**Dancing astronaut toy robot**

**Who and why**
- For children from three years, bought as a small gift.
- They want a character that comes alive at one switch: it plays a song, lights up its eyes, ears and hands, swings its arms and shuffles sideways.
- Cheap product: the price decides the sale. 100,000 a year.

**The dance**
- About 80 dance cycles a minute, to suit the song.
- At least 10 mm of sideways travel with each cycle, to the left and to the right.
- Each arm swings through at least 39 degrees.
- Works on tables, tiles and laminate, with friction up to 0.5.
- Stays upright on a slope of 10 degrees.

**Size and mass**
- Standing still, at most 220 mm high, 200 mm wide and 100 mm deep.
- At most 400 g with cells.

**Power**
- Three AA cells (IEC LR6, at most 14.5 mm across and 50.5 mm long), 4.5 V.
- About 2.5 W while dancing, and 3 hours on a set.

**Rough play and safety**
- Indoor use, by children who grab it while it runs. Holding an arm or a leg must not damage the drive.
- Head, hands and boots each withstand a pull of 90 N (tension test of EN 71-1).
- Hands, and anything else that sticks out, withstand a push of 30 N.
- Cells are reached only with a tool, and the fastener stays with the toy (IEC 62115).

**Open**
- Processes, suppliers and all of the inside are the designer's choice.

The designer's answer:

**One motor for four limbs**

The toy has to lean, step and wave in time with a song, at a low price. A motor for each limb would give any dance I like, but four small motors at 1.5 A each ask 6 A of AA cells as they start, and need four drivers. A second motor for the arms alone still adds 17 g, a driver and a gear train. I take one size 130 motor and let cams make the dance.

Two cam wheels stand 40 mm apart, half a turn out of phase, and turn the same way. Each carries an eccentric of 3 mm throw, on which a leg bar hangs. The bar also slides over a fixed hip pin, 17.5 mm below the cam. One leg therefore lengthens while the other shortens: 6 mm, with the ankles then 49 mm apart, is a lean of 7 degrees. The eccentric also swings the leg. At the ankle, 23.5 mm below the hip pin, that is 3 × 23.5 / 17.5 = 4 mm each way, so the boots open and close by 16 mm in a turn, a quarter turn out of step with the lean. The less loaded boot slides, and the toy travels. Reversing the motor reverses the travel, so the board gets an H-bridge.

**Torque, and a child holding on**

The mass is about 330 g, or 3.2 N. If one cam lifts all of it, that takes 3.2 × 3 = 10 mN m. Dragging a boot at a friction of 0.5 takes 1.6 × 23.5 / 17.5 × 3 = 6.5 mN m, and the arms about 3 more. I need some 20 mN m at the cams.

Four spur stages of 8:28, 10:30, 10:32 and 20:60 give 100.8 to 1. From 8,000 rpm that is 79 rpm. At 90% a stage, the motor's 1 mN m becomes 66 mN m. A worm would save wheels, but at 40% it leaves 40 mN m.

That matters because of the clutch. Six face ramps of 35 degrees, pressed together by a coil spring, should slip at 15 mN m greased and 19 dry. After the last 3:1 stage this is 45 to 57 mN m at the cams: above the need and below what the motor gives, so a held limb makes the clutch ratchet. Behind a worm the clutch would slip only above the motor's rating. The clutch sits ahead of both cams, so slipping can't upset their phase. The cam teeth then carry at most 57 / 15 = 3.8 N, or 3.8 / (3.1 × 0.5 × 0.32) = 8 MPa. Moulded plastic gears of module 0.5 are enough, acetal running on nylon from stage to stage.

**Arms on a tilted axis**

The shoulder axes rise 12.5 degrees outward. A second eccentric on each cam wheel, of 2.8 mm throw, runs in the cross slot of a flat acetal link. The link slides square to the shoulder axis and rocks a 6.6 mm crank on the shoulder spindle. It is guided above and below its slot, so it can't cock. The stroke of 5.6 mm gives 50 degrees on paper. Slot, jaw and spindle bearing each have 0.25 mm of play, which leaves the nylon room to swell; the cam's bore has 0.15 mm, and its pin can lean a little. About 4.5 mm remain, or 40 degrees.

At a cam's dead centre the clutch can't give. A push of 30 N on the fingers, 27.3 mm from the axis, is 0.82 N m, and with the crank at 31 degrees that puts 145 N on its pin. The pin is 5 mm thick and 3.2 mm long. Loaded at its very tip, it sees 145 × 3.2 / 12.3 = 38 MPa. That is close for nylon.

The spindle is hollow, 5.2 by 6.6 mm, so the hand lamp's plug passes through and the leads only twist.

**Boots that slide instead of tipping**

Ankles are free hinges, and the floor keeps the soles level. The leg pushes at the ankle, 25 mm up. At a friction of 0.5 the floor's reaction moves 12.5 mm sideways, so the support must reach further than that. Five pads near the rim of each sole reach 13.4 mm inward and about 20 mm outward. A plain flat sole would touch wherever it happens to warp.

**Cells, gearbox and motor in one belly**

The cells lie crosswise, one above another, in a well 44 mm high. Upright, the well would be 55 mm high and crowd the switch above and the door screw below. The well's outer floor ends 10.6 mm behind the body's seam and the gear case's pin bosses 10.3 mm behind it, so only 0.3 mm is left between them. The motor, main board and speaker go in front.

The body and the head are each a front and a rear shell. The seams trap the shoulder spindles, the neck flange and the ear collars. Bolted caps at these five places would need ten more screws.

**Making 100,000**

At this volume nearly everything is injection moulded: shells, boots and gear case in ABS with 0.7 degrees of draft, visor, ear domes and hands in polycarbonate, gears, legs and links in acetal or nylon. Contact plates are stamped, the clutch shaft and ankle pins cold headed. Motor, speaker, switch, lamps, plugs, 2 mm dowel pins and 2.3 mm tapping screws are bought.

The gear pins are pressed into the rear case half. The front half is located by one dowel and clocked by a second in a slot, and its pin holes widen from 2.1 to 2.25 mm with their distance from the first dowel. Both mouldings can then scatter and still close.

**Leads and assembly**

The plus lead runs through the slide switch. Battery, motor, speaker and head plugs all differ in series or pole count; only the two hands share one, and swapping those does no harm.

The gearbox is built up from the rear half: pins, cams, clutch, gears, legs, links, front half, then motor and board. It goes into the rear body shell, followed by arms and head. The plugs are pushed in with the front shell lying beside the toy, and five screws close it. Taking those out again opens it for service.

The door has two hooks and one M2 screw. Its thread is driven once through a 1.7 mm eye, which is meant to keep it from falling back out.

**Check against the brief**

- Size: met. 200 of 220 mm high, 179 of 200 mm across the hands, about 85 of 100 mm deep.
- Mass: 330 g estimated; to be weighed.
- Cell size: met as drawn. At 14.5 mm, three take 43.8 of the well's 44.3 mm; at 50.5 mm, each leaves its spring 3.2 mm.
- Cycles: not shown. The 79 a minute are for 1 mN m, but the dance asks 20 / 66 = 0.3 mN m and runs faster. The speed at that load has to be worked out, and throttled by the H-bridge.
- Travel: about 15 mm a cycle estimated; to be tested. Above a friction of 0.5 the boots start to tip, and the toy rocks and travels unevenly.
- Arm swing: 40 degrees with the drawn play taken out; the scatter of the mouldings could use up the last degree, so to be tested.
- Slope: to be tested. With the centre of mass 85 mm up, 10 degrees moves it 15 mm; the heel pads end 19 mm back. The cells alone shift it 3 × 23 × 19 / 330 = 4 mm back, so its place has to be worked out, and the pads moved if need be.
- Power: 4.5 V × 0.55 A = 2.5 W, with an estimated current. Three hours take 1.65 Ah; both to be tested with real cells.
- Held limb: to be tested, since the slip torque depends on grease.
- Push of 30 N: to be tested. The antenna sees 30 × 23 / 26 = 27 MPa at its collar, which ABS takes; the shoulder spindle has little margin, and needs a thicker pin or glass-filled nylon if moist nylon is too weak.
- Pull of 90 N on a hand: 0.5 MPa in the cemented wrist; to be tested.
- Pull of 90 N on a boot: to be tested. The cam's 2 mm pin spans 13.6 mm, which is up to 90 × 13.6 / 4 / 0.785 = 390 MPa if the wheel didn't spread the load. An unhardened dowel can yield there, so that spread must be calculated or a hardened pin taken.
- Pull of 90 N on the head: to be tested. A slanting pull loads one side of the neck flange. If it breaks, a child holds a torn-off head with torn leads, so the flange is 2.5 mm thick, or 2.3 mm where draft thins it. With all the pull on 16 mm of its rim, 2.5 mm out from the neck, it sees 90 × 2.5 / (16 × 2.3² / 6) = 16 MPa, which ABS takes. A flange of 1.5 mm, thinned to 1.3 mm, would see 50 MPa and could break. The neck's wall bends with the flange, so it is 2.5 mm thick too and sees about as much.
- Cell door: a tool is needed, as asked. The screw's thread overlaps the eye by only 0.15 mm all round, so its hold is to be tested.
- Song and lights: open. The voice chip, eye lamps and H-bridge aren't in the model yet.
- Cost: not costed.

Two more points stay open. The motor mesh spans both case halves, and at the worst tolerances its contact ratio falls to about 1.0, which will be heard; those tolerances must be tightened. The clutch shaft runs in plain ABS bores, at 240 rpm with grease; wear has to be measured, and bushes added if it shows.

design.py (build123d, millimetres) builds the pieces and their assembly, and ends with product, the parts list, where each made piece names the folder of its shop programs. Its other words: bodies: what moves as one, the first standing still; joins: how the copies of a body hold; joints: a tree, each at 0 in the pose drawn; stops: copies that meet at the end of a range; loops: pins that close a linkage; couples: gears, screws, belts and cables; cables: drawn only; order: each copy with the way it comes from, and how far; show: about six seconds of the product at work; set: formed after fitting; along: threaded on before the wire is fixed; yearly: how many are made in a year; spec: the ratings, loads, sizes and flows of such a product; drives: what moves each axis. Part 1 of 3:

FILE: design.py
"""Dancing astronaut: a battery toy that shuffles sideways, swings its arms, lights up and sings. It faces +y; its right is +x."""

import math
from functools import cache
from itertools import pairwise

from build123d import *


# ---------------------------------------------------------------- mouldings and fastenings in general
WALL = 1.7  # shells
THIN = 1.4  # inner walls and ribs
DRAFT = 0.7  # degrees
PLAY = 0.2  # between mouldings that move
CAM_PLAY = 0.3  # round a leg's eccentric, which has draft
ARM_PLAY = 0.25  # in the slot and the jaw of an arm link, and round a shoulder spindle; it leaves the nylon room to swell
FIT = 0.1  # between mouldings that nest
GRIP, PIN_GRIP = 0.05, 0.03  # interference of a press fit, and of a pin in ABS
BOND = 0.05  # gap of a cemented joint
LEAD_IN = 0.3
BEYOND = 50  # deeper than any shell: where a trimming body or a cut through may end
TONGUE_W, TONGUE_H = 0.75, 1.2  # the lip round a seam
SCREW_D, CASE_SCREW, LONG_SCREW, SHORT_SCREW = 2.3, 12, 8, 6  # tapping screws
SCREW_HEAD, SCREW_POINT = (4.4, 1.9), (0.5, 1.8)  # across and high
PILOT_D, CLEAR_D, BOSS_D = 1.85, 2.6, 4.7
WELL_D, WELL_SEAT, WELL_FLOOR = 4.7, 6, 1.5  # a shell screw's well, and how far behind the seam its head sits
WELL_PILOT = 17  # cored depth of the post that it enters
PIN_D, PIN_BORE = 2, 2.15  # ISO 2338 pins, and what turns on them
LED_D, LED_FLANGE, LED_PITCH, LED_LEG = 3, 1, 2.5, 4  # T-1 lamps
POWER_WIRE, LAMP_WIRE = 1, 0.7  # 26 and 30 AWG, over the insulation

# ---------------------------------------------------------------- head, about its centre; y is up
HEAD_Z = 154
HEAD_HALF_WIDTH, HEAD_RADIUS, HEAD_FULLNESS = 49.4, 45.2, 2.2
HEAD_DEPTH = 85
CHIN, CHIN_WALL = -38, 2.3  # underside of the helmet
CROWN_W, CROWN_L, CROWN_H = 31.6, 39, 0.8
HEAD_SCREWS = [(s * x, y) for x, y in ((28.1, 28), (32.5, -20.4)) for s in (1, -1)]
NECK, NECK_FLANGE = (24, 18), (29, 23)  # oval, so that the head can't turn
NECK_WALL = 2.5  # of the neck and of its flange: a slanting pull on the head bends both
EAR_Y, EAR_X, EAR_WALL = -3.7, 48.6, 2.6  # ear axis; the pad that the collar sits on
EAR_FLARE = (5, 3)  # how far that pad spreads toward the helmet, and the radius of its sweep
COLLAR_D, COLLAR_H, COLLAR_RIBS, RIB_GROOVE = 26.6, 3.8, 32, 0.45
EAR_NECK, EAR_FLANGE = 13, 18  # a hexagon and a flange in the head's seam
DOME_D, DOME_H = 22, 6.4
DOME_TUBE = (5.4, 3.4)  # it leads the lamp's light to the top of the dome: outside and inside
DOME_FACETS = ((8, 3), (21, 9), (35, 14), (49, 18))  # degrees from the pole, count
FACET_R, FACET_DEPTH = 1.6, 0.25
ANTENNA_TIP, ANTENNA_D = 38, (6.4, 3.6)  # above the ear axis; across at the collar and at the tip
ANTENNA_ROOT = (4, 15)  # its straight part, from the ear axis, which is let into the head's seam
VISOR, VISOR_Y, VISOR_LAP = (62, 42, 18), -2, 2.4  # width, height, corner
EYES, EYE_D, EYE_CUP = [(13, 0), (-13, 0)], 15, 30  # from the visor's middle; depth at which the light cups end
EYE_BOARD, EYE_BOARD_Z, EYE_BOARD_HOLES = (81, 12), 17.4, [(37, 0), (-37, 0)]
EAR_PADS = [(s * x, -3) for s in (1, -1) for x in (26, 28.5)]  # where the ear lamps' leads are soldered
HEAD_PADS = [(1.25, -3), (-1.25, -3)]  # and the leads from the torso
BOARD_T, WIRE_HOLE = 1.6, 1

# ---------------------------------------------------------------- torso; y is the height above the floor, z the depth from the seam
# height, half width, depth of the back, depth of the belly
SUIT = [(30.7, 3, 2.5, 2.6), (31.3, 13, 10.5, 11), (33.4, 24.2, 19.6, 20.6), (36.9, 33, 26.7, 28.2), (42, 39, 31.6, 33.4), (48, 42.9, 34.7, 37),
        (55, 45.3, 36.5, 39.3), (63, 46.5, 37.2, 40), (72, 46, 37, 39.6), (81, 44.3, 36.1, 38), (90, 42.1, 34.8, 35.6), (99, 39.9, 33, 32.6),
        (107, 37.7, 30.9, 29.8), (112, 36.1, 29.3, 27.9), (115, 34.2, 27.9, 26.4), (117, 31.5, 26, 24.6)]
SUIT_FULLNESS = 2.6
TORSO_TOP, TORSO_CEILING = 115.9, 113.5
TROUSERS_STEP, POCKET_STEP = 0.45, 0.8  # below the harness
FLANK_STEP = (2, 1.1)  # the flanks below the harness: at the sides, and at back and front
WAIST = (54, 65)  # the flanks' step grows in between these heights
FLANK = [(26.4, 120), (25.2, 105, 40), (21.6, 90, 16), (30.2, 65.4, 2.5), (39.5, 67.7, 30), (50, 70.6), (50, 120)]
YOKE = [(21, 120), (19.6, 105, 40), (17, 95.8, 3), (0, 93.5, 55)]
POCKET = [(0, 86.8, 60), (16.8, 89.2, 2.5), (24.6, 65.4, 1.5), (0, 61, 90)]
BELT = [(50, 67.4), (39.2, 64.5, 30), (30.2, 62.6, 12), (22, 66.4, 2), (0, 66.4)]
TORSO_SCREWS = [(23.3, 112.4), (-23.3, 112.4), (39.6, 55.7), (-39.6, 55.7), (0, 35.2)]
LEG_HOLE = (12.5, 36.5, 11)  # from x to x, half depth
CHEST_PACK, CHEST_PACK_Z = (-19.5, 19.5, 76, 99.6, 4), 39.7  # it makes room for the motor
CHEST_BUTTONS, CHEST_DIAL = [(x, 82.5) for x in (-9, 0, 9)], (24, 6, 92)
SPEAKER_Y, SPEAKER_Z = 61, (27, 30, 32.5)  # back of the magnet, back and front of the frame
SPEAKER_D, MAGNET_D, SPEAKER_SCREWS = 27, 13, [(16.6, 0), (-16.6, 0)]
CLAMP_W, CLAMP_T, CLAMP_RIB = 6, 1.6, 1.2  # the bar across the speaker's magnet
PAD_T, PAD_SQUEEZE = 1.5, 0.5  # the foam between them
CLAMP_Z = SPEAKER_Z[0] - PAD_T + PAD_SQUEEZE
SOUND_HOLES, SOUND_HOLE_D = ((0, 1), (4.4, 6), (8.8, 12)), 1.8  # ring radius, count

# ---------------------------------------------------------------- battery well, door and switch, in the back's frame
DOOR_W, DOOR_H, DOOR_R, DOOR_Y = 55.7, 46, 2.3, 74.7
DOOR_SLOT = (1.5, 8, (-24.5, 89.1))
TAB_RECESS, TAB_W, TAB_END, TAB_Z = 12.2, 8, 41.6, 26.2
TAB_H, TAB_R, TAB_ROOM, TAB_BEVEL = 3, 1.5, 1.2, 0.6  # thickness and corners; room for its end to swing in, and the bevel that leads it
DOOR_SCREW_Y, TAB_T, TAB_CUP = 44.8, 1.6, 4.6  # the floor under the screw's head, and the cup that the head sits in
# The door's screw is captive (IEC 62115). Its 2.8 mm of thread leave the insert after 3 mm and then spin free in the relief, 0.6 short of the tab.
DOOR_SCREW, DOOR_WAIST, TAB_EYE_D = (2, 8), (1.4, 5.2), 1.7  # M2 x 8; its waist; the hole that its thread is driven through once
INSERT, INSERT_HOLE, RELIEF = (3, 4), 5.5, (3.6, 3.4)  # M2 heat-set insert, across and long; depth of its hole; the room over it
INSERT_BITE = 0.4  # its hole is moulded so much under the knurl, which melts its way in
INSERT_Z = TAB_Z - RELIEF[1]
HOOK_X, HOOK_W, HOOK_REACH, HOOK_Z = 14, 5.2, 1.7, 28
DOOR_RIB_X, DOOR_EDGE_Z, DOOR_TILT = 10, 33, 20  # its ribs; it is hooked in at a slant and swung shut about its top edge
CELL_D, CELL_L, CELL_PITCH, CELL_Z = 14.3, 50.3, 14.65, 19.3  # IEC LR6
BAY, BAY_Z = (55.4, 44.3), 12  # the well at its floor
CONTACT_X, CONTACT_T, CONTACT_W, CONTACT_H = 27.1, 0.4, 10.2, 11.5  # face of the plates
PIP = (2.2, 0.5)  # across its top, and high: it meets a cell's plus end, or centres a spring
CONTACT_TAB, TAB_HOLE = (3, 3.2), (0.8, 1.1)  # a plate's tab: width, and reach when bent over; a terminal's solder hole, and how far from the tip
CELL_SPRING = (0.4, 4.2, 3.5, 6.6)  # wire, outside, active coils, free length
SWITCH_Y, SWITCH_TRAVEL = 109.1, 5
PANEL, PANEL_Z = (14, 113), 27  # the recess round the switch: width, top; depth of its floor
WINDOW, KNOB = (13, 5.8), (7.4, 5.3, 2.2)
PORT = (9, 3.4, (0, 101.7))
KNOB_RIBS, SLIDER_FLANGE = (4, 1.5, 0.4), 1.2  # count, pitch and height
SWITCH_PLATE = 0.5
SWITCH_Z, SWITCH_BODY, SWITCH_SCREWS, SWITCH_STEM = 22, (15, 7, 6.5), [(10, 0), (-10, 0)], 3

# ---------------------------------------------------------------- arms, along the shoulder axis from the shoulder face
SHOULDER = (38.6, 99.5)
SHOULDER_RISE = 12.5  # degrees
# distance along the axis, underside, seam, top, middle toward the front, half thickness
SLEEVE = {
    "right": [(-1, -12.6, 0, 13.3, 0, 13), (4, -14, 0, 12.2, 0, 12.8), (9, -15.2, -1, 9.9, 0, 12.2), (13, -16.1, -2.6, 6.4, 0.1, 11.5), (16.2, -16.5, -4, 3.3, 0.3, 11),
              (19, -16.5, -4, 5, 0.7, 10.7), (23, -15.6, -2.6, 8.5, 1.4, 10.3), (28, -12.9, 0.5, 13.1, 2.4, 9.7), (33, -7.6, 5.3, 18.1, 3.5, 9.1), (38, -1.9, 10.7, 23.3, 4.6, 8.8),
              (43, 3.5, 16, 28.5, 5.7, 8.7)],
    "left": [(-1, -12.3, 0, 13.6, 0, 13), (4, -15.6, -0.3, 12.2, 0, 12.9), (10, -19, -3.2, 8.9, 0, 12.3), (14, -21.2, -6.2, 4.4, 0.3, 11.5), (17.4, -21.6, -8.4, 0.5, 1, 10.7),
             (20.5, -20, -8.4, 1.2, 2, 10.2), (24.3, -17.1, -7, 2.9, 3.5, 9.7), (28, -14.1, -5, 4.2, 4.9, 9.3), (32, -12.5, -3.5, 5.5, 6.5, 9.2), (37, -11, -2, 7, 8.4, 9.2)],
}
WRIST = {"right": ((35, 3.9, 7.5), 47, 9), "left": ((29, 5.3, -4.6), 17, 20)}  # end of the cuff; the forearm's rise and forward turn in degrees
CUFF_W, CUFF_RISE = 2.2, 0.2
ARM_WALL, WRIST_WALL, ARM_END = 1.6, 2.7, 3.2
SPIGOT, SPIGOT_L = (13.8, 12.4), 4.6  # oval, so that the hand can't turn
ARM_PINS, ARM_PIN_D = {"right": [(9.4, -6.8), (20, 6)], "left": [(9.4, 7), (17, -5)]}, 2
# palms, from the wrist: distance, from and to across, half thickness
PALM = {
    "right": [(0, -8.2, 8.2, 8.2), (3, -8.4, 9, 7.7), (7, -8.6, 9.2, 6.3), (11, -8.4, 8.2, 4.7), (14, -7.4, 7, 3.4), (16, -5, 4.4, 1.9), (16.7, -2.6, -0.6, 0.6)],
    "left": [(0, -8.2, 8.2, 8.2), (4, -9.4, 8.8, 7.8), (8, -10.4, 8.4, 6.8), (12, -10.4, 7.6, 5.4), (14.6, -9.2, 6.2, 3.8), (16.2, -6.6, 3.6, 1.9), (16.8, -2.6, -0.8, 0.6)],
}
# fingers: root, tip, radius at the root and at the tip, blend into the palm
FINGERS = {
    "right": [((4.5, 6), (13.2, 12.9), 3.2, 2.6, 1.5), ((11.5, -1.6), (21.9, -2.5), 2.5, 2.2, 1.5), ((11, 3.2), (23.1, 3.8), 2.9, 2.3, 1), ((10, -5.2), (16.2, -6.8), 2.4, 2.2, 1.5)],
    "left": [((7, 5.4), (15.9, 13.9), 3.2, 2.4, 1.5), ((12, 3.2), (26.4, 1.1), 3.1, 2.4, 1)],
}
KNUCKLES = [(14.8, -3.6, 2.4), (12.4, -8.4, 2.3)]  # the left hand's two curled fingers
CURL = 6  # how far they stand toward the palm's side
SPINDLE_D, SPINDLE_HEX, SPINDLE_FLANGE = 10.5, 10, (16, 2.4)  # the flange lies behind the arm's end wall
SPINDLE_BORE = (5.2, 6.6, 1)  # width, height, corner: the hand lamp's PHR-2 plug, 4.5 x 5.9, passes through
BEARING, BEARING_RIB = (-7.5, -0.25, 18), 2.8  # a box of ribs in the torso's seam, which bears the spindle in two places: from, to, across
# A push of 30 N on the fingers is 0.82 N m at the shoulder and, with the cam at dead centre, 145 N on the crank: pin and link are sized for that.
CRANK_DISC, CRANK_R, CRANK_PIN = (-10.1, -7.7, 13.6), 6.6, (5, 3.2)  # from, to, across; throw; pin's diameter and length
CRANK_TAIL, STOP_RIB, OVERRUN = (8, 4.4), (2, 5), 1  # the crank's tail, reach and width, meets a rib, so high and so far behind the seam, so many degrees past each end of the swing

# ---------------------------------------------------------------- boots, about the floor under the ankle; x is outward
ANKLE_X, ANKLE_Z = 20.4, 25
BOOT_PLAN = [(1.5, -22.6), (12, -20.2), (20.2, -11.4), (25, 1), (28.8, 14), (28, 27), (21, 35.4), (10, 37.4), (-4, 34.6), (-13.2, 25.6), (-16.4, 11.5), (-16.6, -2),
             (-15.4, -13), (-9, -20.4)]
BOOT_CREST, BOOT_H, BOOT_FULLNESS = (7, 17), 24.1, 2.9
SOLE_Z = (0.6, 2.1)  # underside of the sole, and its seam
HEEL_CAP, HEEL_STEP = [(-20, -11.2), (-9, -12.4, 70), (11.5, -12.4, 45), (25, -7.8), (25, -30), (-20, -30)], 0.45  # its plan, and how far it lies back
SHAFT_ROWS = [(13, -10.6, 16.6, 11.4), (37, -8.6, 9.6, 8)]  # the boot's collar: height, inner and outer side, half depth
SHAFT_TOP, SHAFT_SLOPE, SHAFT_HOLLOW, SHAFT_BLEND = 29.5, 25, 70, 1.5  # its top over the ankle, how steeply that rises outward, and the radius of its dish
SOLE_SCREWS, SOLE_CUP = [(9, 26), (11, -13.4)], 4.3
# Pads are moulded near the rim of the sole, so that the boot slides flat up to a friction of 0.5; the one under the heel keeps the toy up on a slope of 10 degrees.
GLIDES, GLIDE_D = [(-11.8, -11), (2, -17.3), (17, -7), (22, 22), (-10.6, 21)], 6
ANKLE_ROLL = (-3.5, 23.5)  # degrees
TAIL = 9  # of the leg, below the ankle
CHEEK_Z, STOP_T = 14, 2.2  # two cheeks cross the boot from wall to wall, down to this height, and carry the ankle's stop between them
ANKLE_PIN_L, ANKLE_PIN_Y, ANKLE_KNURL = 14, -5.2, 5  # the floor of its hole behind the ankle; the knurled length at its front end
ANKLE_BOSS = (4, 1.2)  # the solid rib round the pin: its width, and the floor that the pin is pressed against

# ---------------------------------------------------------------- gearbox, about the clutch shaft; x is to the left, y up, z forward
CAM_Z = 66  # height of the clutch shaft and the cams
MODULE, PRESSURE_ANGLE, BACKLASH = 0.5, 20, 0.08
STAGES = [(8, 28), (10, 30), (10, 32), (20, 60)]  # pinion and wheel, from the motor on
SHIFTS = [0.4, 0.4, 0.4, 0]  # of the pinion; its wheel has as much less
ADDENDA = [(0.85, 1.2)] * 3 + [(1, 1)]  # of pinion and wheel, in modules: the long teeth stay in mesh with the centres 0.25 too wide
RATIO = math.prod(wheel / pinion for pinion, wheel in STAGES)
CENTRES = [MODULE * (pinion + wheel) / 2 for pinion, wheel in STAGES]
MOTOR_AT, SECOND_AT = (0, 21.5), (0, CENTRES[2])
FOLD = (CENTRES[1] ** 2 - CENTRES[0] ** 2 + (MOTOR_AT[1] - SECOND_AT[1]) ** 2) / (2 * (MOTOR_AT[1] - SECOND_AT[1]))
FIRST_AT = (math.sqrt(CENTRES[1] ** 2 - FOLD ** 2), SECOND_AT[1] + FOLD)
CAM_X, HIP_DROP = CENTRES[3], 17.5
CAMS, HIPS = [(CAM_X, 0), (-CAM_X, 0)], [(CAM_X, -HIP_DROP), (-CAM_X, -HIP_DROP)]
CASE_Z = (-8.3, -6.8, 3.8, 7.3, 8.8)  # back outside and inside, seam, front inside and outside
# Silicone grease goes on all teeth, pins and eccentrics, on the clutch's ramps, in the links' guides and jaws, and in the shoulder bearings.
CASE_R, CASE_BOTTOM, CASE_SHOULDER, CASE_HUMP = 17.6, -22.2, 22, 31.2
CASE_SCREWS = [(7.5, -19), (-7.5, -19), (18, 18.4), (-18, 18.4)]
MOUNTS = [(37.2, 14.5), (-37.2, 14.5), (11, -25), (-11, -25)]
PIN_Z, PIN_L, FIRST_PIN_L = -9.2, 20, 16
# The halves are located by the upper dowel, beside the motor, and clocked by the lower one, in a slot. The pins have room in the front half for the scatter of both mouldings.
DOWEL_SLOT = 2.4  # its length, along the line of the dowels
FIRST_SEAT, SECOND_SEAT, CAM_SEAT, HIP_SEAT = 2.1, 2.15, 2.2, 2.25  # the front half's holes at the pins' tips, wider the farther they lie from the upper dowel
HUB_D, HUB_TOP, THRUST_Z = 4, 7.1, -6.2  # the gears' hubs end short of the front; where cams and clutch bear on the back
CAM_TEETH_Z, CLUTCH_Z, CLUTCH_WHEEL_W = (-6, -2.9), -2.4, 2.8
SECOND_Z, FIRST_Z, PINION_Z = (-2.6, 1.3, 3.3), (1, 4, 6), (2.6, 6.8)  # pinion's end, wheel's back and front
CLUTCH_SHAFT_D, CLUTCH_COLLAR = 2.5, (6.3, 4.4)  # where the collar begins, and its diameter
RAMPS, RAMP_H, RAMP_R, RAMP_SLOPE = 6, 0.6, (2.6, 4.2), 35
CLUTCH_SPRING = (0.4, 3.8, 5, 8.5)  # wire, outside, active coils, free length: lifted, it presses with 3.65 N, and the ramps ride over at 15 N mm greased and 19 dry
LEG_THROW, LEG_CAM_D, ARM_THROW, ARM_CAM_D = 3, 11, 2.8, 9.4
LEG_W, LEG_T, LEG_Z = 10, 6, 0.6  # LEG_Z: its middle plane
STRAP, YOKE_WALL = 2, 4.6  # the wall round an eccentric: of a leg, and of an arm link
LINK_T, LINK_Z, GUIDE_WALL = 3.2, 5.55, 3.1
# A link is guided on both sides of its yoke, so it can't cock.
LINK_STEM, LINK_GUIDE = (4.8, 15), (16, 24)  # its stem lies between these distances outward of the cam, and is guided between these heights
LINK_TAIL, TAIL_GUIDE, TAIL_END = (-0.6, 6.6), (-22, -14.5), 19.5  # its tail likewise, which ends so far below the slot
MOTOR, MOTOR_NOSE, MOTOR_TAIL, MOTOR_SHAFT = (20, 15, 25), (6, 1.6), (10, 2), (2, 9.5)  # size 130
CAM_WEB, CAM_CORE, ARM_CAM_CORE = (25, 1.5), (3.8, 6.4, (4.8, 0)), (2, 4.6, (3.8, 0))  # across and thick; the hollows in the large and in the small eccentric
LEG_WEB, LEG_FLANGE, JAW = 1.6, 2.6, 5.4  # floor between a leg's pockets, and the wall beside them; the upper finger of a link's jaw
JAW_BACK, JAW_THROAT, JAW_R = 1.6, 10.8, 2  # the jaw's back and its throat, outward of the cam; the throat's corners
JAW_T, JAW_FOOT = 4, 4.4  # it is thicker than the link, from so far below the crank pin
GATE_CUP = (1.4, 0.2)  # across and deep: it keeps the mark of a gear's pin gate below the face
HUB_GATES, WEB_GATES, CAM_GATES = (1.55, 3), (5.6, 3), [(1.4, 2.9), (1.4, -2.9)]  # radius and count on a hub's end and on the clutch wheel; places on the small eccentric's end
PINION_RING = (4.6, 7)  # the groove that cores the clutch pinion
MOUNT_EAR, LEG_WAY = (10.4, 5.4, 2.4), (-6, 8.4)  # length, width and thickness; from and to, outward of a hip
MOTOR_TAGS = [(7.2, 0), (-7.2, 0)]
FORK_AT, FORK, FORK_Z = (26.5, 15), (5.4, 2.4), (12.5, 17)  # it keeps a hand's leads off the link: width and slot; floor of the slot, and tip
CRADLE_Z, CAP_SCREWS = 19, [(14, 0), (-14, 0)]
BOARD, BOARD_Y, BOARD_Z, BOARD_HOLES = (44, 28), -5, 14.3, [(0, 10.4), (0, -10.4)]
SOCKET_X, SOCKET_PITCH = {"PH": 15.6, "PicoBlade": 17.4}, 8.4  # JST PH and Molex PicoBlade headers, side entry: their pins from the board's middle
SOCKET = {"PH": (7.6, 1.95, 4.8, 1.35), "PicoBlade": (5.5, 1.5, 3.5, 1.05)}  # length, width beyond an outer pole, height, overhang behind the pins
SOCKET_PIN, PIN_HOLE = {"PH": (0.7, 2.8), "PicoBlade": (0.45, 2.3)}, {"PH": 0.75, "PicoBlade": 0.5}  # across and long; its hole in the board
POLE_PITCH, PLUG_L = {"PH": 2, "PicoBlade": 1.25}, {"PH": 2, "PicoBlade": 0.9}  # PLUG_L: how far a plug stands out

# ---------------------------------------------------------------- ranges and ratings that follow from these
MOTOR_RPM, CLUTCH_TORQUE = 8000, 0.015  # under load; N m
CAM_TORQUE = CLUTCH_TORQUE * STAGES[3][1] / STAGES[3][0]
YOKE_W = -ARM_THROW * math.sin(math.radians(SHOULDER_RISE))  # where an arm's eccentric stands across the shoulder axis
ARM_SWING = [math.degrees(math.asin((e * ARM_THROW - YOKE_W) / CRANK_R)) for e in (-1, 1)]
ARM_STOPS = [ARM_SWING[0] - OVERRUN, ARM_SWING[1] + OVERRUN]


# ================================================================ sketches and features
def outline(*corners):
    """A closed sketch through corners (x, y); a third number rounds that corner."""
    with BuildSketch() as sketch:
        Polygon(*[c[:2] for c in corners], align=None)
        for c in corners:
            if len(c) > 2:
                fillet(sketch.vertices().sort_by_distance((*c[:2], 0))[0], c[2])
    return sketch.sketch


def both_sides(corners):
    """The corners of a right half, and then those of its mirror image."""
    return [*corners, *[(-c[0], *c[1:]) for c in reversed(corners) if c[0]]]


def oblong(width, height, *places, radius=0, turn=0):
    with BuildSketch() as sketch:
        with Locations(*places or [(0, 0)]):
            if 2 * radius >= min(width, height):
                SlotOverall(max(width, height), min(width, height), rotation=turn + 90 * (height > width))
            elif radius:
                RectangleRounded(width, height, radius, rotation=turn)
            else:
                Rectangle(width, height, rotation=turn)
    return sketch.sketch


def span(x0, x1, y0, y1, radius=0):
    return oblong(abs(x1 - x0), abs(y1 - y0), ((x0 + x1) / 2, (y0 + y1) / 2), radius=radius)


def disc(d, *places):
    with BuildSketch() as sketch:
        with Locations(*places or [(0, 0)]):
            Circle(d / 2)
    return sketch.sketch


def oval(width, height, *places):
    with BuildSketch() as sketch:
        with Locations(*places or [(0, 0)]):
            Ellipse(width / 2, height / 2)
    return sketch.sketch


def hexagon(across_flats, at=(0, 0), turn=0):
    with BuildSketch() as sketch:
        with Locations(at):
            RegularPolygon(across_flats / 2, 6, major_radius=False, rotation=turn)
    return sketch.sketch


def pad(sketch, z0, z1, taper=DRAFT, mode=Mode.ADD, on=Plane.XY):
    """Extrudes a sketch from z0 to z1 of a plane; its sides lean in by taper on the way."""
    way = math.copysign(1, z1 - z0)
    solids = extrude(sketch, amount=abs(z1 - z0), dir=(0, 0, way), mode=Mode.PRIVATE).solids()
    if taper:
        solids = [s.draft([f for f in s.faces() if f.bounding_box().size.Z > abs(z1 - z0) / 2], Plane((0, 0, 0), z_dir=(0, 0, way)), taper) for s in solids]
    add([on.offset(z0).location * s for s in solids], mode=mode)


def pocket(sketch, z0, z1, taper=DRAFT, on=Plane.XY):
    pad(sketch, z0, z1, taper, Mode.SUBTRACT, on)


def turned(profile, *places, mode=Mode.ADD, on=Plane.XY):
    """Revolves corners (radius, z) about the normal of a plane, at each place."""
    solid = revolve(Plane.XZ * outline(*profile), Axis.Z, mode=Mode.PRIVATE)
    add([on.location * Pos(*p) * solid for p in places or [(0, 0)]], mode=mode)


def lean(height, angle=DRAFT):
    return abs(height) * math.tan(math.radians(angle))


def post(d, tip, root, *places, mode=Mode.ADD, on=Plane.XY):
    """A round post, d across at its tip and drafted toward its root."""
    turned([(0, tip), (d / 2, tip), (d / 2 + lean(root - tip), root), (0, root)], *places, mode=mode, on=on)


def hole(d, mouth, floor, *places, lead_in=LEAD_IN, taper=0.0):
    """A pin hole with a chamfered mouth."""
    way = math.copysign(1, floor - mouth)
    rim = [(d / 2 + lead_in, mouth), (d / 2, mouth + way * lead_in)] if lead_in else [(d / 2, mouth)]
    turned([(0, mouth), *rim, (d / 2 - lean(floor - mouth, taper), floor), (0, floor)], *places, mode=Mode.SUBTRACT)


def pilot(mouth, floor, *places):
    """A drafted hole for a tapping screw."""
    hole(PILOT_D, mouth, floor, *places, taper=DRAFT)


def polar(radius, degrees, about=(0, 0)):
    return about[0] + radius * math.cos(math.radians(degrees)), about[1] + radius * math.sin(math.radians(degrees))


def faired(rows, count):
    """Rows at even steps on smooth curves through the given ones, each with its slopes."""
    steps = [math.dist(a, b) for a, b in pairwise(rows)]
    rates = [[(v - u) / h for u, v in zip(a, b)] for (a, b), h in zip(pairwise(rows), steps)]
    slopes = [[(p * k + q * h) / (h + k) for p, q in zip(a, b)] for (a, b), (h, k) in zip(pairwise(rates), pairwise(steps))]
    slopes = [[2 * r - s for r, s in zip(rates[0], slopes[0])], *slopes, [2 * r - s for r, s in zip(rates[-1], slopes[-1])]]
    for i in range(count):
        s, k = i * sum(steps) / (count - 1), 0
        while k < len(steps) - 1 and s > steps[k]:
            s, k = s - steps[k], k + 1
        t, h = s / steps[k], steps[k]
        ends = list(zip(rows[k], rows[k + 1], slopes[k], slopes[k + 1]))
        yield ([a + (b - a) * t * t * (3 - 2 * t) + h * t * (1 - t) * (p * (1 - t) - q * t) for a, b, p, q in ends],
               [(b - a) * 6 * t * (1 - t) / h + p * (1 - t) * (1 - 3 * t) + q * t * (3 * t - 2) for a, b, p, q in ends])


def full_oval(a, b, fullness, degrees):
    """A point of a superellipse with half axes a and b."""
    c, s = polar(1, degrees)
    reach = (abs(c) ** fullness + abs(s) ** fullness) ** (-1 / fullness)
    return a * c * reach, b * s * reach


def ring(points):
    """A smooth closed section through points."""
    return Wire([Edge.make_spline(points, periodic=True, parameters=list(range(len(points) + 1)))])


def moved(places, x=0, y=0):
    return [(p[0] + x, p[1] + y) for p in places]


def rings(rows):
    """Places on circles: (radius, count) for each."""
    return [polar(radius, 360 * k / count) for radius, count in rows for k in range(count)]


def tooth_ring(stage, wheel):
    """The involute outline of a stage's pinion or wheel, with a tooth on +x."""
    teeth, shift, angle = STAGES[stage][wheel], SHIFTS[stage] * (-1 if wheel else 1), math.radians(PRESSURE_ANGLE)
    pitch = MODULE * teeth / 2
    addendum, dedendum = ADDENDA[stage][wheel], max(1.25, ADDENDA[stage][not wheel] + 0.15)
    base, root, tip = pitch * math.cos(angle), pitch - MODULE * (dedendum - shift), pitch + MODULE * (addendum + shift)

    def half(r):
        roll = math.acos(min(base / r, 1))
        return math.degrees((math.pi / 2 + 2 * shift * math.tan(angle) - BACKLASH / 2 / MODULE) / teeth + math.tan(angle) - angle - math.tan(roll) + roll)

    flank = [max(base, root), (max(base, root) + tip) / 2, tip]
    with BuildSketch() as sketch:
        with BuildLine():
            for k in range(teeth):
                at = 360 * k / teeth
                for s in (1, -1):
                    ThreePointArc([polar(r, at + s * half(r)) for r in flank])
                    if root < base:
                        Line(polar(root, at + s * half(root)), polar(base, at + s * half(base)))
                Line(polar(tip, at - half(tip)), polar(tip, at + half(tip)))
                Line(polar(root, at + half(root)), polar(root, at + 360 / teeth - half(root)))
        make_face()
    return sketch.sketch


UPWARD = Plane((0, 0, 0), x_dir=(1, 0, 0), z_dir=(0, 1, 0))  # in a shell, whose y is up and whose z is the draw


# ================================================================ sculpted bodies
@cache
def helmet(inset=0.0):
    """Half of the helmet, over its seam at z = 0."""
    a, b = HEAD_HALF_WIDTH - inset, HEAD_RADIUS - inset
    with BuildPart() as body:
        with BuildSketch():
            with BuildLine():
                Spline([full_oval(a, b, HEAD_FULLNESS, k) for k in range(0, 181, 15)], tangents=((0, 1), (0, -1)))
                Line((-a, 0), (a, 0))
            make_face()
        revolve(axis=Axis.X, revolution_arc=180)
    return scale(body.part, (1, 1, (HEAD_DEPTH / 2 - inset) / b), about=(0, 0, 0), mode=Mode.PRIVATE)


@cache
def suit(front, inset=0.0, flank=False):
    """The torso with the depth of its back or of its belly; y is up. With flank, it steps in above the waist."""
    sections = []
    for (y, a, *depths), (dy, da, *slopes) in faired(SUIT, 26):
        b, db = depths[front], slopes[front]
        grown = min(max((y - WAIST[0]) / (WAIST[1] - WAIST[0]), 0), 1)
        side, back = (inset + flank * (TROUSERS_STEP + (step - TROUSERS_STEP) * grown * grown * (3 - 2 * grown)) for step in FLANK_STEP)
        rise = side * da / math.hypot(da, dy)
        a, b = a - side * dy / math.hypot(da, dy), b + (rise * db - back * math.hypot(db, dy)) / dy
        tilt = lean(flank and y > TORSO_TOP)  # the top of the flanks has draft
        sections.append(ring([(p[0], y + rise - tilt * p[1], p[1]) for p in (full_oval(a, b, SUIT_FULLNESS, k) for k in range(-90, 270, 15))]))
    return Solid.make_loft(sections)


@cache
def sunk(corners, floor):
    """What lies over a smaller body within an outline."""
    with BuildPart() as cutter:
        pad(outline(*corners), 42, -1)
        add(floor, mode=Mode.SUBTRACT)
    return cutter.part


@cache
def torso_skin(front):
    """Half of the torso with its harness, flanks, yoke, belt and pocket, whose edges are bevelled."""
    trousers, inlay, flanks = suit(front, TROUSERS_STEP), suit(front, POCKET_STEP), suit(front, 0, True)
    panels = [(both_sides([(50, 20), *BELT]), trousers, TROUSERS_STEP - FIT), (both_sides(YOKE), inlay, POCKET_STEP - FIT),
              *[([(s * c[0], *c[1:]) for c in FLANK], flanks, FLANK_STEP[1] - FIT) for s in (1, -1)]]
    with BuildPart() as skin:
        pad(span(-BEYOND, BEYOND, 20, TORSO_TOP), 0, BEYOND)
        add(suit(front), mode=Mode.INTERSECT)
        for corners, floor, bevel in panels + [(both_sides(POCKET), inlay, POCKET_STEP - LEAD_IN)] * (not front):
            add(sunk(tuple(corners), floor), mode=Mode.SUBTRACT)
            harness = skin.faces().filter_by(GeomType.BSPLINE).sort_by(lambda f: f.distance_to((0, 91, 36)))[0]
            border = outline(*corners).wire()
            chamfer([e for e in harness.edges() if all(border.distance_to(((e @ t).X, (e @ t).Y, 0)) < 0.6 for t in (0.2, 0.5, 0.8))
                     and e.bounding_box().max.Z > 1 and e.center().Y < TORSO_TOP - 1], bevel)
    return skin.part


def front_of(side):
    """Which way an arm's y points: the left arm is built as seen from its own shoulder."""
    return 1 if side == "right" else -1


@cache
def sleeve(side, inset=0.0, wrist_inset=None):
    """A bent arm, thickest at its seam; x runs along the shoulder axis and z is the draw."""
    rows, wrist = [], WRIST[side][0][0]
    for k, (x, low, seam, high, y, half) in enumerate(SLEEVE[side]):
        under, over = (max(math.hypot(1, (q[i] - p[i]) / (q[0] - p[0])) for p, q in pairwise(SLEEVE[side][max(k - 1, 0):k + 2])) for i in (1, 3))
        d = wrist_inset if wrist_inset and x > wrist - 7 else inset
        rows.append((x, low + d * under, seam, high - d * over, y * front_of(side), half - d))
    circle = [polar(1, k) for k in range(-90, 270, 30)]
    return Solid.make_loft([ring([(x, y + half * c, seam + s * (high - seam if s > 0 else seam - low)) for c, s in circle]) for (x, low, seam, high, y, half), _ in faired(rows, 24)])


def wrist_plane(side):
    """At the end of the cuff: z points into the hand and x toward the thumb."""
    (x, y, z), rise, turn = WRIST[side]
    flat, forward = polar(1, turn)
    along, up = polar(flat, rise)
    return Plane((x, front_of(side) * y, z), x_dir=(-up, 0, along), z_dir=(along, front_of(side) * forward, up))


def finger(root, tip, r0, r1):
    """A tapered finger with round ends, from one point to another."""
    length = math.dist(root, tip)
    slant = math.degrees(math.asin((r0 - r1) / length))
    with BuildPart() as body:
        with BuildSketch(Plane.XZ):
            with BuildLine():
                base = ThreePointArc((0, -r0), polar(r0, -45), polar(r0, slant))
                end = ThreePointArc(polar(r1, slant, (0, length)), polar(r1, 45, (0, length)), (0, length + r1))
                Line(base @ 1, end @ 0)
                Line(end @ 1, base @ 0)
            make_face()
        revolve(axis=Axis.Z)
    return Plane(root, z_dir=Vector(tip) - Vector(root)).location * Rot(0, 0, 40) * body.part


def boot_section(z, size=1.0, inset=0.0):
    """The boot's plan, shrunk toward its crest."""
    points = []
    for x, y in BOOT_PLAN:
        k = size * (1 - inset / math.dist((x, y), BOOT_CREST))
        points.append((BOOT_CREST[0] + (x - BOOT_CREST[0]) * k, BOOT_CREST[1] + (y - BOOT_CREST[1]) * k, z))
    return ring(points)


@cache
def boot_dome(inset=0.0):
    """The right boot's dome, from the floor."""
    rows = [full_oval(1, BOOT_H - inset, BOOT_FULLNESS, k) for k in (*range(0, 84, 7), 86)]
    return Solid.make_loft([boot_section(z, size * (1 - lean(z, 1.5) / BOOT_H), inset) for size, z in rows])


@cache
def boot_shaft(inset=0.0):
    """The collar round the ankle, with its slanted, dished top."""
    with BuildPart() as shaft:
        for z, inner, outer, half in SHAFT_ROWS:
            with BuildSketch(Plane.XY.offset(z - inset)):
                add(span(inner + inset, outer - inset, inset - half, half - inset, 4.5 - inset))
        loft()
        pocket(disc(2 * (SHAFT_HOLLOW + inset), polar(SHAFT_HOLLOW, 90 + SHAFT_SLOPE, (0, SHAFT_TOP))), -BEYOND, BEYOND, 0, on=Plane.XZ)
    return shaft.part


# ================================================================ features that the shells share
def screw_well_tubes(places):
    """Takes the tubes round the screw wells out of a shell's room."""
    post(WELL_D + 2 * THIN, WELL_SEAT - WELL_FLOOR - TONGUE_H, BEYOND, *places, mode=Mode.SUBTRACT)


def screw_wells(places):
    """Wells from behind, each with a socket for the other shell's post."""
    post(WELL_D, WELL_SEAT, BEYOND, *places, mode=Mode.SUBTRACT)
    post(BOSS_D + 2 * FIT, WELL_SEAT - WELL_FLOOR, -2, *places, mode=Mode.SUBTRACT)
    hole(CLEAR_D, 0, WELL_SEAT + 1, *places, lead_in=0)


def screw_posts(places):
    """The posts that reach across the seam, with their pilot holes."""
    tip = WELL_FLOOR - WELL_SEAT
    post(BOSS_D, tip, 2, *places)
    for place in places:
        pilot(tip, tip + (WELL_PILOT if place[0] else WELL_PILOT * 0.7), place)


def seam_face(body, within):
    """A body's section at the seam."""
    with BuildSketch() as sketch:
        add(split(body, Plane.XY, mode=Mode.PRIVATE).faces().filter_by(Plane.XY).sort_by(Axis.Z)[0])
        add(within, mode=Mode.INTERSECT)
    return sketch.sketch


def seam_lip(body, within, front):
    """A tongue on the rear shell, a rebate in the front one."""
    outer = WALL - BOND - TONGUE_W
    if front:
        pocket(seam_face(body(outer - FIT), within), -1, TONGUE_H + FIT, 0)
    else:
        pad(seam_face(body(outer), within) - seam_face(body(WALL - BOND), within), 0, -TONGUE_H, 0)


# ================================================================ head
def ear_plane(s):
    """On an ear's pad, facing out; y is up."""
    return Plane((s * EAR_X, EAR_Y, 0), x_dir=(0, 0, -s), z_dir=(s, 0, 0))


def visor_outline(grown=0.0):
    return oblong(VISOR[0] + 2 * grown, VISOR[1] + 2 * grown, (0, VISOR_Y), radius=VISOR[2] + grown)


def antenna_profile(grown=0.0):
    (r0, r1), (root, knee) = (d / 2 + grown for d in ANTENNA_D), ANTENNA_ROOT
    return [(0, root), (r0, root), (r0, knee), (r1 - FIT, ANTENNA_TIP, r1 - PLAY), (0, ANTENNA_TIP)]


@cache
def head_ways(front):
    """The openings in the head's seam: for the ears, the antenna's root, and the wires in the neck."""
    with BuildPart() as ways:
        for s in (1, -1):
            pad(hexagon(EAR_NECK + PLAY, turn=30), 2, -EAR_WALL - 2, 0, on=ear_plane(s))
        turned(antenna_profile(FIT), ((-1 if front else 1) * (EAR_X + FIT), 0), on=UPWARD.offset(EAR_Y))
        pad(oval(NECK[0] - 2 * NECK_WALL, NECK[1] - 2 * NECK_WALL), CHIN - 8, CHIN + 4, 0, on=UPWARD)
    return ways.part


def head_shell(front):
    flange_top = TORSO_CEILING - FIT - HEAD_Z
    with BuildPart() as crown:
        pad(oval(CROWN_W, CROWN_L), 30, BEYOND, 0, on=UPWARD)
        add(helmet(-CROWN_H), mode=Mode.INTERSECT)
    with BuildPart() as flange:
        pad(oval(*NECK_FLANGE), flange_top - 3, flange_top + 1, 0, on=UPWARD)
        pad(span(-20, 20, flange_top - NECK_WALL, flange_top), 0, 15, mode=Mode.INTERSECT)
    with BuildPart() as neck:
        pad(oval(*NECK), flange_top - 0.7, CHIN + 1, 0, on=UPWARD)
        split(bisect_by=Plane.XY)
    with BuildPart() as room:
        pad(span(EAR_WALL - EAR_X, EAR_X - EAR_WALL, CHIN + CHIN_WALL, BEYOND), 0, BEYOND)
        add(helmet(WALL), mode=Mode.INTERSECT)
        if front:
            post(BOSS_D, WELL_FLOOR - WELL_SEAT, BEYOND, *HEAD_SCREWS, mode=Mode.SUBTRACT)
            post(BOSS_D, EYE_BOARD_Z + BOARD_T, BEYOND, *moved(EYE_BOARD_HOLES, y=VISOR_Y), mode=Mode.SUBTRACT)
        else:
            screw_well_tubes(HEAD_SCREWS)
    with BuildPart() as shell:
        add([helmet(), crown.part])
        rim, (spread, sweep) = (COLLAR_D - PLAY) / 2, EAR_FLARE
        for s in (1, -1):
            turned([(0, 1), (rim, 1), (rim, -0.6, sweep), (rim + spread, -spread - 2), (0, -spread - 2)], on=ear_plane(s))
        pad(span(-EAR_X, EAR_X, CHIN, BEYOND), 0, BEYOND, mode=Mode.INTERSECT)
        add([neck.part, flange.part])
        add(room.part, mode=Mode.SUBTRACT)
        seam_lip(helmet, span(EAR_WALL + 2 - EAR_X - front, EAR_X - EAR_WALL - 2 + front, CHIN + 4 - front, BEYOND), front)
        add(head_ways(front), mode=Mode.SUBTRACT)
        if front:
            screw_posts(HEAD_SCREWS)
            pocket(visor_outline(), 20, BEYOND, 0)
            pilot(EYE_BOARD_Z + BOARD_T, EYE_BOARD_Z + LONG_SCREW + 0.8, *moved(EYE_BOARD_HOLES, y=VISOR_Y))
        else:
            screw_wells(HEAD_SCREWS)
    return shell.part


def make_rear_head():
    return head_shell(False)


def make_front_head():
    return head_shell(True)


def make_visor():
    eyes = moved(EYES, y=VISOR_Y)
    with BuildPart() as flange:
        pad(visor_outline(VISOR_LAP), 15, BEYOND, 0)
        add(helmet(WALL + BOND), mode=Mode.INTERSECT)
    with BuildPart() as bulges:
        pad(disc(EYE_D, *eyes), 30, BEYOND, 0)
        add(helmet(-0.6), mode=Mode.INTERSECT)
    with BuildPart() as room:
        pad(visor_outline(-WALL), 15, BEYOND, 0)
        add(helmet(THIN + FIT), mode=Mode.INTERSECT)
        add(helmet(WALL + THIN))
        turned([(EYE_D / 2 - 2.2, EYE_CUP), (EYE_D / 2 - 1.1, EYE_CUP), (EYE_D / 2 - 0.9, 45), (EYE_D / 2 - 2.4, 45)], *eyes, mode=Mode.SUBTRACT)
    with BuildPart() as visor:
        pad(visor_outline(-PLAY), 16, BEYOND, 0)
        add(helmet(), mode=Mode.INTERSECT)
        add([flange.part, bulges.part])
        add(room.part, mode=Mode.SUBTRACT)
    return visor.part


EAR_GROOVE = EAR_WALL + 2 * FIT


def ear_collar(antenna):
    """About its back face; z points out and y up."""
    rim, pitch = COLLAR_D / 2, 360 / COLLAR_RIBS
    with BuildPart() as collar:
        turned([(0, 0), (rim, 0), (rim - FIT, COLLAR_H, 0.6), (0, COLLAR_H)])
        with BuildSketch(mode=Mode.PRIVATE) as grooves:
            with PolarLocations(rim, COLLAR_RIBS, start_angle=pitch / 2):
                RegularPolygon(RIB_GROOVE + PLAY, 4)
        pocket(grooves.sketch, COLLAR_H, 0, 1.5)
        if antenna:
            turned(antenna_profile(), on=UPWARD)
        pad(hexagon(EAR_NECK, turn=30), 0, -EAR_GROOVE, 0)
        pad(disc(EAR_FLANGE), -EAR_GROOVE, -EAR_GROOVE - THIN, 0)
        hole(DOME_D + LEAD_IN, COLLAR_H + 1, THIN, lead_in=0)
        post(EAR_NECK - 2 * WALL, -EAR_GROOVE + 0.6, COLLAR_H, mode=Mode.SUBTRACT)
        hole(LED_D + FIT, -EAR_GROOVE - THIN, 0)
    return collar.part


def make_ear_collar():
    return ear_collar(False)


def make_antenna_collar():
    return ear_collar(True)


def make_ear_dome():
    """Its skirt stands on z = 0."""
    r, skirt = DOME_D / 2, COLLAR_H - THIN
    sphere = (r * r + DOME_H * DOME_H) / (2 * DOME_H)
    centre = (0, skirt + DOME_H - sphere)
    inner = sphere - THIN
    with BuildPart() as dome:
        with BuildSketch(Plane.XZ):
            with BuildLine():
                foot = (r - THIN, centre[1] + math.sqrt(inner ** 2 - (r - THIN) ** 2))
                ThreePointArc(polar(sphere, 90, centre), polar(sphere, 60, centre), (r, skirt))
                Polyline((r, skirt), (r, LEAD_IN), (r - LEAD_IN, 0), (r - THIN, 0), foot)
                ThreePointArc(foot, polar(inner, 60, centre), polar(inner, 90, centre))
                Line(polar(inner, 90, centre), polar(sphere, 90, centre))
            make_face()
        revolve(axis=Axis.Z)
        (outside, inside), top = (d / 2 for d in DOME_TUBE), skirt + DOME_H - THIN
        turned([(inside, THIN), (outside, THIN), (outside + lean(top), top), (inside - lean(top), top)])
        for tilt, count in DOME_FACETS:
            out, up = polar(sphere + FACET_R - FACET_DEPTH, 90 - tilt, centre)
            with Locations((0, 0, up)), PolarLocations(out, count, start_angle=180 / count):
                Sphere(FACET_R, rotation=(90, 0, 0), mode=Mode.SUBTRACT)
    return dome.part


def make_eye_board():
    with BuildPart() as board:
        pad(oblong(*EYE_BOARD, radius=2), 0, BOARD_T, 0)
        pocket(disc(CLEAR_D + FIT, *EYE_BOARD_HOLES), 0, BOARD_T, 0)
        pocket(disc(WIRE_HOLE, *EAR_PADS, *HEAD_PADS), 0, BOARD_T, 0)
    return board.part


# ================================================================ torso
CELL_YS = [DOOR_Y + k * CELL_PITCH for k in (1, 0, -1)]
DOOR_TOP, DOOR_BOTTOM = DOOR_Y + DOOR_H / 2, DOOR_Y - DOOR_H / 2
TERMINALS = [(1, CELL_YS[0]), (-1, CELL_YS[2])]  # side and height: plus, minus
BRIDGES = [(-1, DOOR_Y + CELL_PITCH / 2), (1, DOOR_Y - CELL_PITCH / 2)]
TORSO_MOUNTS = moved(MOUNTS, y=CAM_Z)


def shoulder_plane(s):
    """On a shoulder's face in a shell's frame, facing out."""
    along, up = polar(1, SHOULDER_RISE)
    return Plane((s * SHOULDER[0], SHOULDER[1], 0), x_dir=(0, 0, -s), z_dir=(s * along, up, 0))


def torso_room(front, inset=WALL):
    return suit(front, inset, True)


def door_outline(grown=0.0):
    return oblong(DOOR_W + 2 * grown, DOOR_H + 2 * grown, (0, DOOR_Y), radius=DOOR_R + grown)


@cache
def torso_ways():
    """The openings in the torso's seam: neck, shoulder bearings and leg holes."""
    with BuildPart() as ways:
        pad(oval(NECK[0] + PLAY, NECK[1] + PLAY), TORSO_CEILING - 2, TORSO_TOP + 2, 0, on=UPWARD)
        for s in (1, -1):
            pad(disc(SPINDLE_D + ARM_PLAY), BEARING[0] - 1, 1, 0, on=shoulder_plane(s))
            inner, outer, half = LEG_HOLE
            pad(outline((s * inner, -2), (s * (inner + 0.6), half, 4), (s * (outer - 0.6), half, 4), (s * outer, -2)), -44, -28, 0, on=Plane.XZ)
    return ways.part


@cache
def hook_ways():
    """The slots behind the skin in which the door's hooks catch."""
    with BuildPart() as ways:
        for s in (1, -1):
            pad(oblong(HOOK_W + 1.4, 4, (s * HOOK_X, DOOR_TOP + 0.8)), 5, HOOK_Z)
    return ways.part

@cache
def back_recesses():
    """What opens to the back: the battery well, the recess of the door's tab, and that of the switch."""
    with BuildPart() as recesses:
        pad(door_outline(FIT), 20, BEYOND, -DRAFT)
        add(torso_room(False, WALL + FIT), mode=Mode.SUBTRACT)
        pad(oblong(*BAY, (0, DOOR_Y), radius=1.5), BAY_Z, 35, -DRAFT)
        pad(span(-TAB_RECESS / 2, TAB_RECESS / 2, TAB_END - TAB_ROOM, DOOR_Y - 10, TAB_R), TAB_Z, BEYOND, -DRAFT)
        pad(span(-PANEL[0] / 2, PANEL[0] / 2, DOOR_Y + 10, PANEL[1], 0.6), PANEL_Z, BEYOND, -8)
        for s in (1, -1):
            pad(span(s * (HOOK_X - HOOK_W / 2 - LEAD_IN), s * (HOOK_X + HOOK_W / 2 + LEAD_IN), DOOR_Y + 10, DOOR_TOP + LEAD_IN), HOOK_Z - 1, BEYOND, -DRAFT)
    return recesses.part


def bearing_box(s, inset=0.0):
    shoulder = [polar(u, SHOULDER_RISE, SHOULDER) for u in (BEARING[0] + inset, 3 + inset)]
    corners = [polar(BEARING[2] / 2 - inset, SHOULDER_RISE + turn, p) for turn, points in ((90, shoulder), (-90, shoulder[::-1])) for p in points]
    return outline(*[(s * x, y) for x, y in corners])


def shoulder_stops(s):
    """The ribs on a rear bearing box that the crank's tail meets."""
    reach, width = CRANK_TAIL
    ribs = []
    for angle in ARM_STOPS:
        face, side = (-math.copysign(w, angle) for w in (abs(polar(reach, angle)[1]) + width / 2, BEARING[2] / 2))
        corners = [polar(w, SHOULDER_RISE + 90, polar(BEARING[0] + u, SHOULDER_RISE, SHOULDER)) for u, w in ((-STOP_RIB[0], face), (1, face), (1, side), (-STOP_RIB[0], side))]
        ribs.append(outline(*[(s * x, y) for x, y in corners]))
    return ribs


def torso_shell(front):
    with BuildPart() as room:
        pad(span(-BEYOND, BEYOND, 20, TORSO_CEILING), 0, BEYOND)
        add(torso_room(front), mode=Mode.INTERSECT)
        for s in (1, -1):
            pocket(bearing_box(s) - bearing_box(s, BEARING_RIB), -1, 40, -DRAFT)
        if front:
            x0, x1, y0, y1, r = CHEST_PACK
            pad(span(x0 + THIN, x1 - THIN, y0 + THIN, y1 - THIN, r - THIN), CHEST_PACK_Z - WALL, 20, -DRAFT)
            post(BOSS_D, WELL_FLOOR - WELL_SEAT, BEYOND, *TORSO_SCREWS, mode=Mode.SUBTRACT)
            post(BOSS_D, CLAMP_Z, BEYOND, *moved(SPEAKER_SCREWS, y=SPEAKER_Y), mode=Mode.SUBTRACT)
            r, (_, back, face) = SPEAKER_D / 2 + FIT, SPEAKER_Z
            turned([(r + LEAD_IN, back), (r + THIN, back), (r + THIN + lean(15, 2), back + 15), (r - THIN - lean(12, 2), back + 15), (r - THIN, face), (r, face), (r, back + LEAD_IN)],
                   (0, SPEAKER_Y), mode=Mode.SUBTRACT)
        else:
            screw_well_tubes(TORSO_SCREWS)
            pocket(oblong(BAY[0] + 2 * THIN, BAY[1] + 2 * THIN, (0, DOOR_Y), radius=1.5 + THIN), BAY_Z - THIN, BEYOND, -DRAFT)
            pocket(span(-TAB_RECESS / 2 - THIN, TAB_RECESS / 2 + THIN, TAB_END - 4, DOOR_Y - 10), TAB_Z - WALL, BEYOND, -DRAFT)
            post(2 * INSERT[0] + PLAY, INSERT_Z - INSERT_HOLE - THIN, BEYOND, (0, DOOR_SCREW_Y), mode=Mode.SUBTRACT)
            for rib in (*shoulder_stops(1), *shoulder_stops(-1)):
                pocket(rib, STOP_RIB[1], 40, -DRAFT)
            pocket(span(-SWITCH_SCREWS[0][0], SWITCH_SCREWS[0][0], DOOR_Y + 10, TORSO_TOP), PANEL_Z - THIN, BEYOND, -DRAFT)
            post(BOSS_D, SWITCH_Z, BEYOND, *moved(SWITCH_SCREWS, y=SWITCH_Y), mode=Mode.SUBTRACT)
            post(BOSS_D, -CASE_Z[0], BEYOND, *TORSO_MOUNTS, mode=Mode.SUBTRACT)
    with BuildPart() as bearings:
        for s in (1, -1):
            turned([(0, BEARING[1]), (SPINDLE_D / 2, BEARING[1]), (BEARING[2] / 2 - PLAY, BEARING[1] - FIT), (BEARING[2] / 2 - PLAY, -2), (0, -2)], on=shoulder_plane(s))
        split(bisect_by=Plane.XY)
    with BuildPart() as shell:
        add([torso_skin(front), bearings.part])
        if front:
            with BuildPart(mode=Mode.ADD) as pack:
                pad(span(*CHEST_PACK), CHEST_PACK_Z, 25, -DRAFT)
                fillet(pack.faces().sort_by(Axis.Z)[-1].edges(), 1.2)
                pad(disc(5, *CHEST_BUTTONS), CHEST_PACK_Z, CHEST_PACK_Z + 0.6, 30)
                pad(oblong(*CHEST_DIAL[:2], (0, CHEST_DIAL[2]), radius=2), CHEST_PACK_Z, CHEST_PACK_Z + 0.5, 30)
        add(room.part, mode=Mode.SUBTRACT)
        seam_lip(lambda inset: torso_room(front, inset), span(-BEYOND, BEYOND, 44 - front, SHOULDER[1] - 10 + front), front)
        add(torso_ways(), mode=Mode.SUBTRACT)
        if front:
            screw_posts(TORSO_SCREWS)
            pilot(CLAMP_Z, CLAMP_Z + 9.5, *moved(SPEAKER_SCREWS, y=SPEAKER_Y))
            pocket(disc(SOUND_HOLE_D, *moved(rings(SOUND_HOLES), y=SPEAKER_Y)), SPEAKER_Z[2], BEYOND, 0)
        else:
            screw_wells(TORSO_SCREWS)
            add([back_recesses(), hook_ways()], mode=Mode.SUBTRACT)
            battery_fittings()
            pocket(oblong(*WINDOW, (0, SWITCH_Y), radius=0.4), PANEL_Z - 2, PANEL_Z + 1, 0)
            pocket(oblong(*PORT, radius=PORT[1]), PANEL_Z - 2, PANEL_Z + 1, 0)
            pilot(SWITCH_Z, SWITCH_Z + SHORT_SCREW + FIT, *moved(SWITCH_SCREWS, y=SWITCH_Y))
            for x, y in TORSO_MOUNTS:
                pilot(-CASE_Z[0], 16 if y > CAM_Z else 24, (x, y))
            hole(RELIEF[0], TAB_Z, INSERT_Z, (0, DOOR_SCREW_Y), taper=DRAFT)
            hole(INSERT[0] - INSERT_BITE, INSERT_Z, INSERT_Z - INSERT_HOLE, (0, DOOR_SCREW_Y), lead_in=LEAD_IN)
    return shell.part


def battery_fittings():
    """Slots for the contact plates, and ribs between the cells."""
    wall, back = BAY[0] / 2 + 0.4, CONTACT_X + CONTACT_T
    guides = [span(s * back, s * wall, y - 1.5, y + 1.5) for s in (1, -1) for y in CELL_YS]
    hook = [(CONTACT_X - 1.3, -1.3), (CONTACT_X - FIT, -1.3), (CONTACT_X - FIT, 0), (wall, 0), (wall, 2.8), (CONTACT_X - 1.3, 2.8)]
    for (s, y), width in [(t, CONTACT_W) for t in TERMINALS] + [(b, CONTACT_W + CELL_PITCH) for b in BRIDGES]:
        guides += [outline(*[(s * x, y + e * ((width + PLAY) / 2 + v)) for x, v in hook]) for e in (1, -1)]
    for guide in guides:
        pad(guide, BAY_Z - 0.5, BAY_Z + CONTACT_H)
    for s, y in TERMINALS + BRIDGES:
        pocket(span(s * (back - 1), s * back, y - CONTACT_TAB[0] / 2 - PLAY, y + CONTACT_TAB[0] / 2 + PLAY), BAY_Z - 2, BAY_Z + 1, 0)
    for _, y in BRIDGES:
        pad(oblong(36, 2.6, (0, y)), BAY_Z, BAY_Z + 3, 14)


def make_rear_torso():
    return torso_shell(False)


def make_front_torso():
    return torso_shell(True)


def make_battery_door():
    with BuildPart() as room:
        add(torso_room(False))
        pocket(span(-TAB_RECESS / 2 + LEAD_IN, TAB_RECESS / 2 - LEAD_IN, DOOR_BOTTOM - 1, DOOR_BOTTOM + THIN), TAB_Z, BEYOND, -DRAFT)
        pocket(span(LEAD_IN - PANEL[0] / 2, PANEL[0] / 2 - LEAD_IN, DOOR_TOP - 1.2, DOOR_TOP + 1), PANEL_Z + FIT, BEYOND, -DRAFT)
        for s in (1, -1):
            pocket(span(s * (HOOK_X - HOOK_W / 2), s * (HOOK_X + HOOK_W / 2), DOOR_TOP - 1.6, DOOR_TOP + 1), HOOK_Z - FIT - THIN, BEYOND, -DRAFT)
            pocket(span(s * (DOOR_RIB_X - 0.5), s * (DOOR_RIB_X + 0.5), CELL_YS[2] - 4, CELL_YS[0] + 4), CELL_Z + CELL_D / 2 + PLAY, BEYOND, -DRAFT)
    with BuildPart() as tab:
        top, root = TAB_Z + TAB_H, DOOR_BOTTOM + 1.2
        pad(span(-TAB_W / 2, TAB_W / 2, TAB_END, root + TAB_R, TAB_R), TAB_Z, top + 2 * TAB_R)
        side_view = outline((TAB_END + TAB_BEVEL, TAB_Z), (root, TAB_Z), (root, top + 2 * TAB_R), (DOOR_BOTTOM + 0.4, top + 2 * TAB_R), (DOOR_BOTTOM - 0.2, top, TAB_R),
                            (TAB_END - 1, top), (TAB_END - 1, TAB_Z + TAB_BEVEL + 1))
        pad(side_view, -TAB_W, TAB_W, 0, Mode.INTERSECT, Plane.YZ)
    with BuildPart() as door:
        pad(door_outline(), 22, BEYOND)
        add(torso_skin(False), mode=Mode.INTERSECT)
        add(room.part, mode=Mode.SUBTRACT)
        add(tab.part)
        for s in (1, -1):
            x0, x1 = s * (HOOK_X - HOOK_W / 2 + PLAY), s * (HOOK_X + HOOK_W / 2 - PLAY)
            pad(span(x0, x1, DOOR_TOP - 1, DOOR_TOP + HOOK_REACH), HOOK_Z - FIT - THIN, HOOK_Z - FIT, 0)
        hole(TAB_CUP, top, TAB_Z + TAB_T, (0, DOOR_SCREW_Y), lead_in=0)
        hole(TAB_EYE_D, TAB_Z + TAB_T, TAB_Z, (0, DOOR_SCREW_Y), lead_in=PLAY)
        pocket(oblong(*DOOR_SLOT, radius=1), 20, BEYOND, 0)
    return door.part


def make_switch_slider():
    """z = 0 is the floor of the recess."""
    back, (ribs, pitch, height) = SWITCH_Z + PLAY - PANEL_Z, KNOB_RIBS
    with BuildPart() as slider:
        pad(oblong(*KNOB[:2], radius=0.6), -THIN - PLAY, KNOB[2] - height)
        pad(oblong(0.6 * pitch, KNOB[1] - 1, *[(pitch * (k - (ribs - 1) / 2), 0) for k in range(ribs)]), KNOB[2] - height, KNOB[2], 25)
        pad(oblong(KNOB[0], KNOB[1] + 2), -THIN - PLAY, -THIN - PLAY - SLIDER_FLANGE, 0)
        pad(oblong(KNOB[1], KNOB[1], radius=0.6), -THIN - PLAY - SLIDER_FLANGE, back)
        pocket(oblong(SWITCH_STEM + PLAY, SWITCH_STEM + PLAY), back, 0.2)
    return slider.part


TAB_FLAT = THIN + math.pi * CONTACT_T / 4 + CONTACT_TAB[1]  # a tab's length before it is bent
TAB_EYE = (0, -THIN - CONTACT_T, CONTACT_T + CONTACT_TAB[1] - TAB_HOLE[1])  # where a terminal's lead is soldered


def contact_corners(cells):
    """A contact plate for one cell or two, in the flat; it stands on y = 0, and its tab goes through the well's floor."""
    half = (CONTACT_W + (cells - 1) * CELL_PITCH) / 2
    return both_sides([(half, CONTACT_H, 1), (half, 0, 0.6), (CONTACT_TAB[0] / 2, 0, LEAD_IN), (CONTACT_TAB[0] / 2, -TAB_FLAT, 0.6)])


def pips(cells):
    return [((k - (cells - 1) / 2) * CELL_PITCH, CELL_Z - BAY_Z) for k in range(cells)]
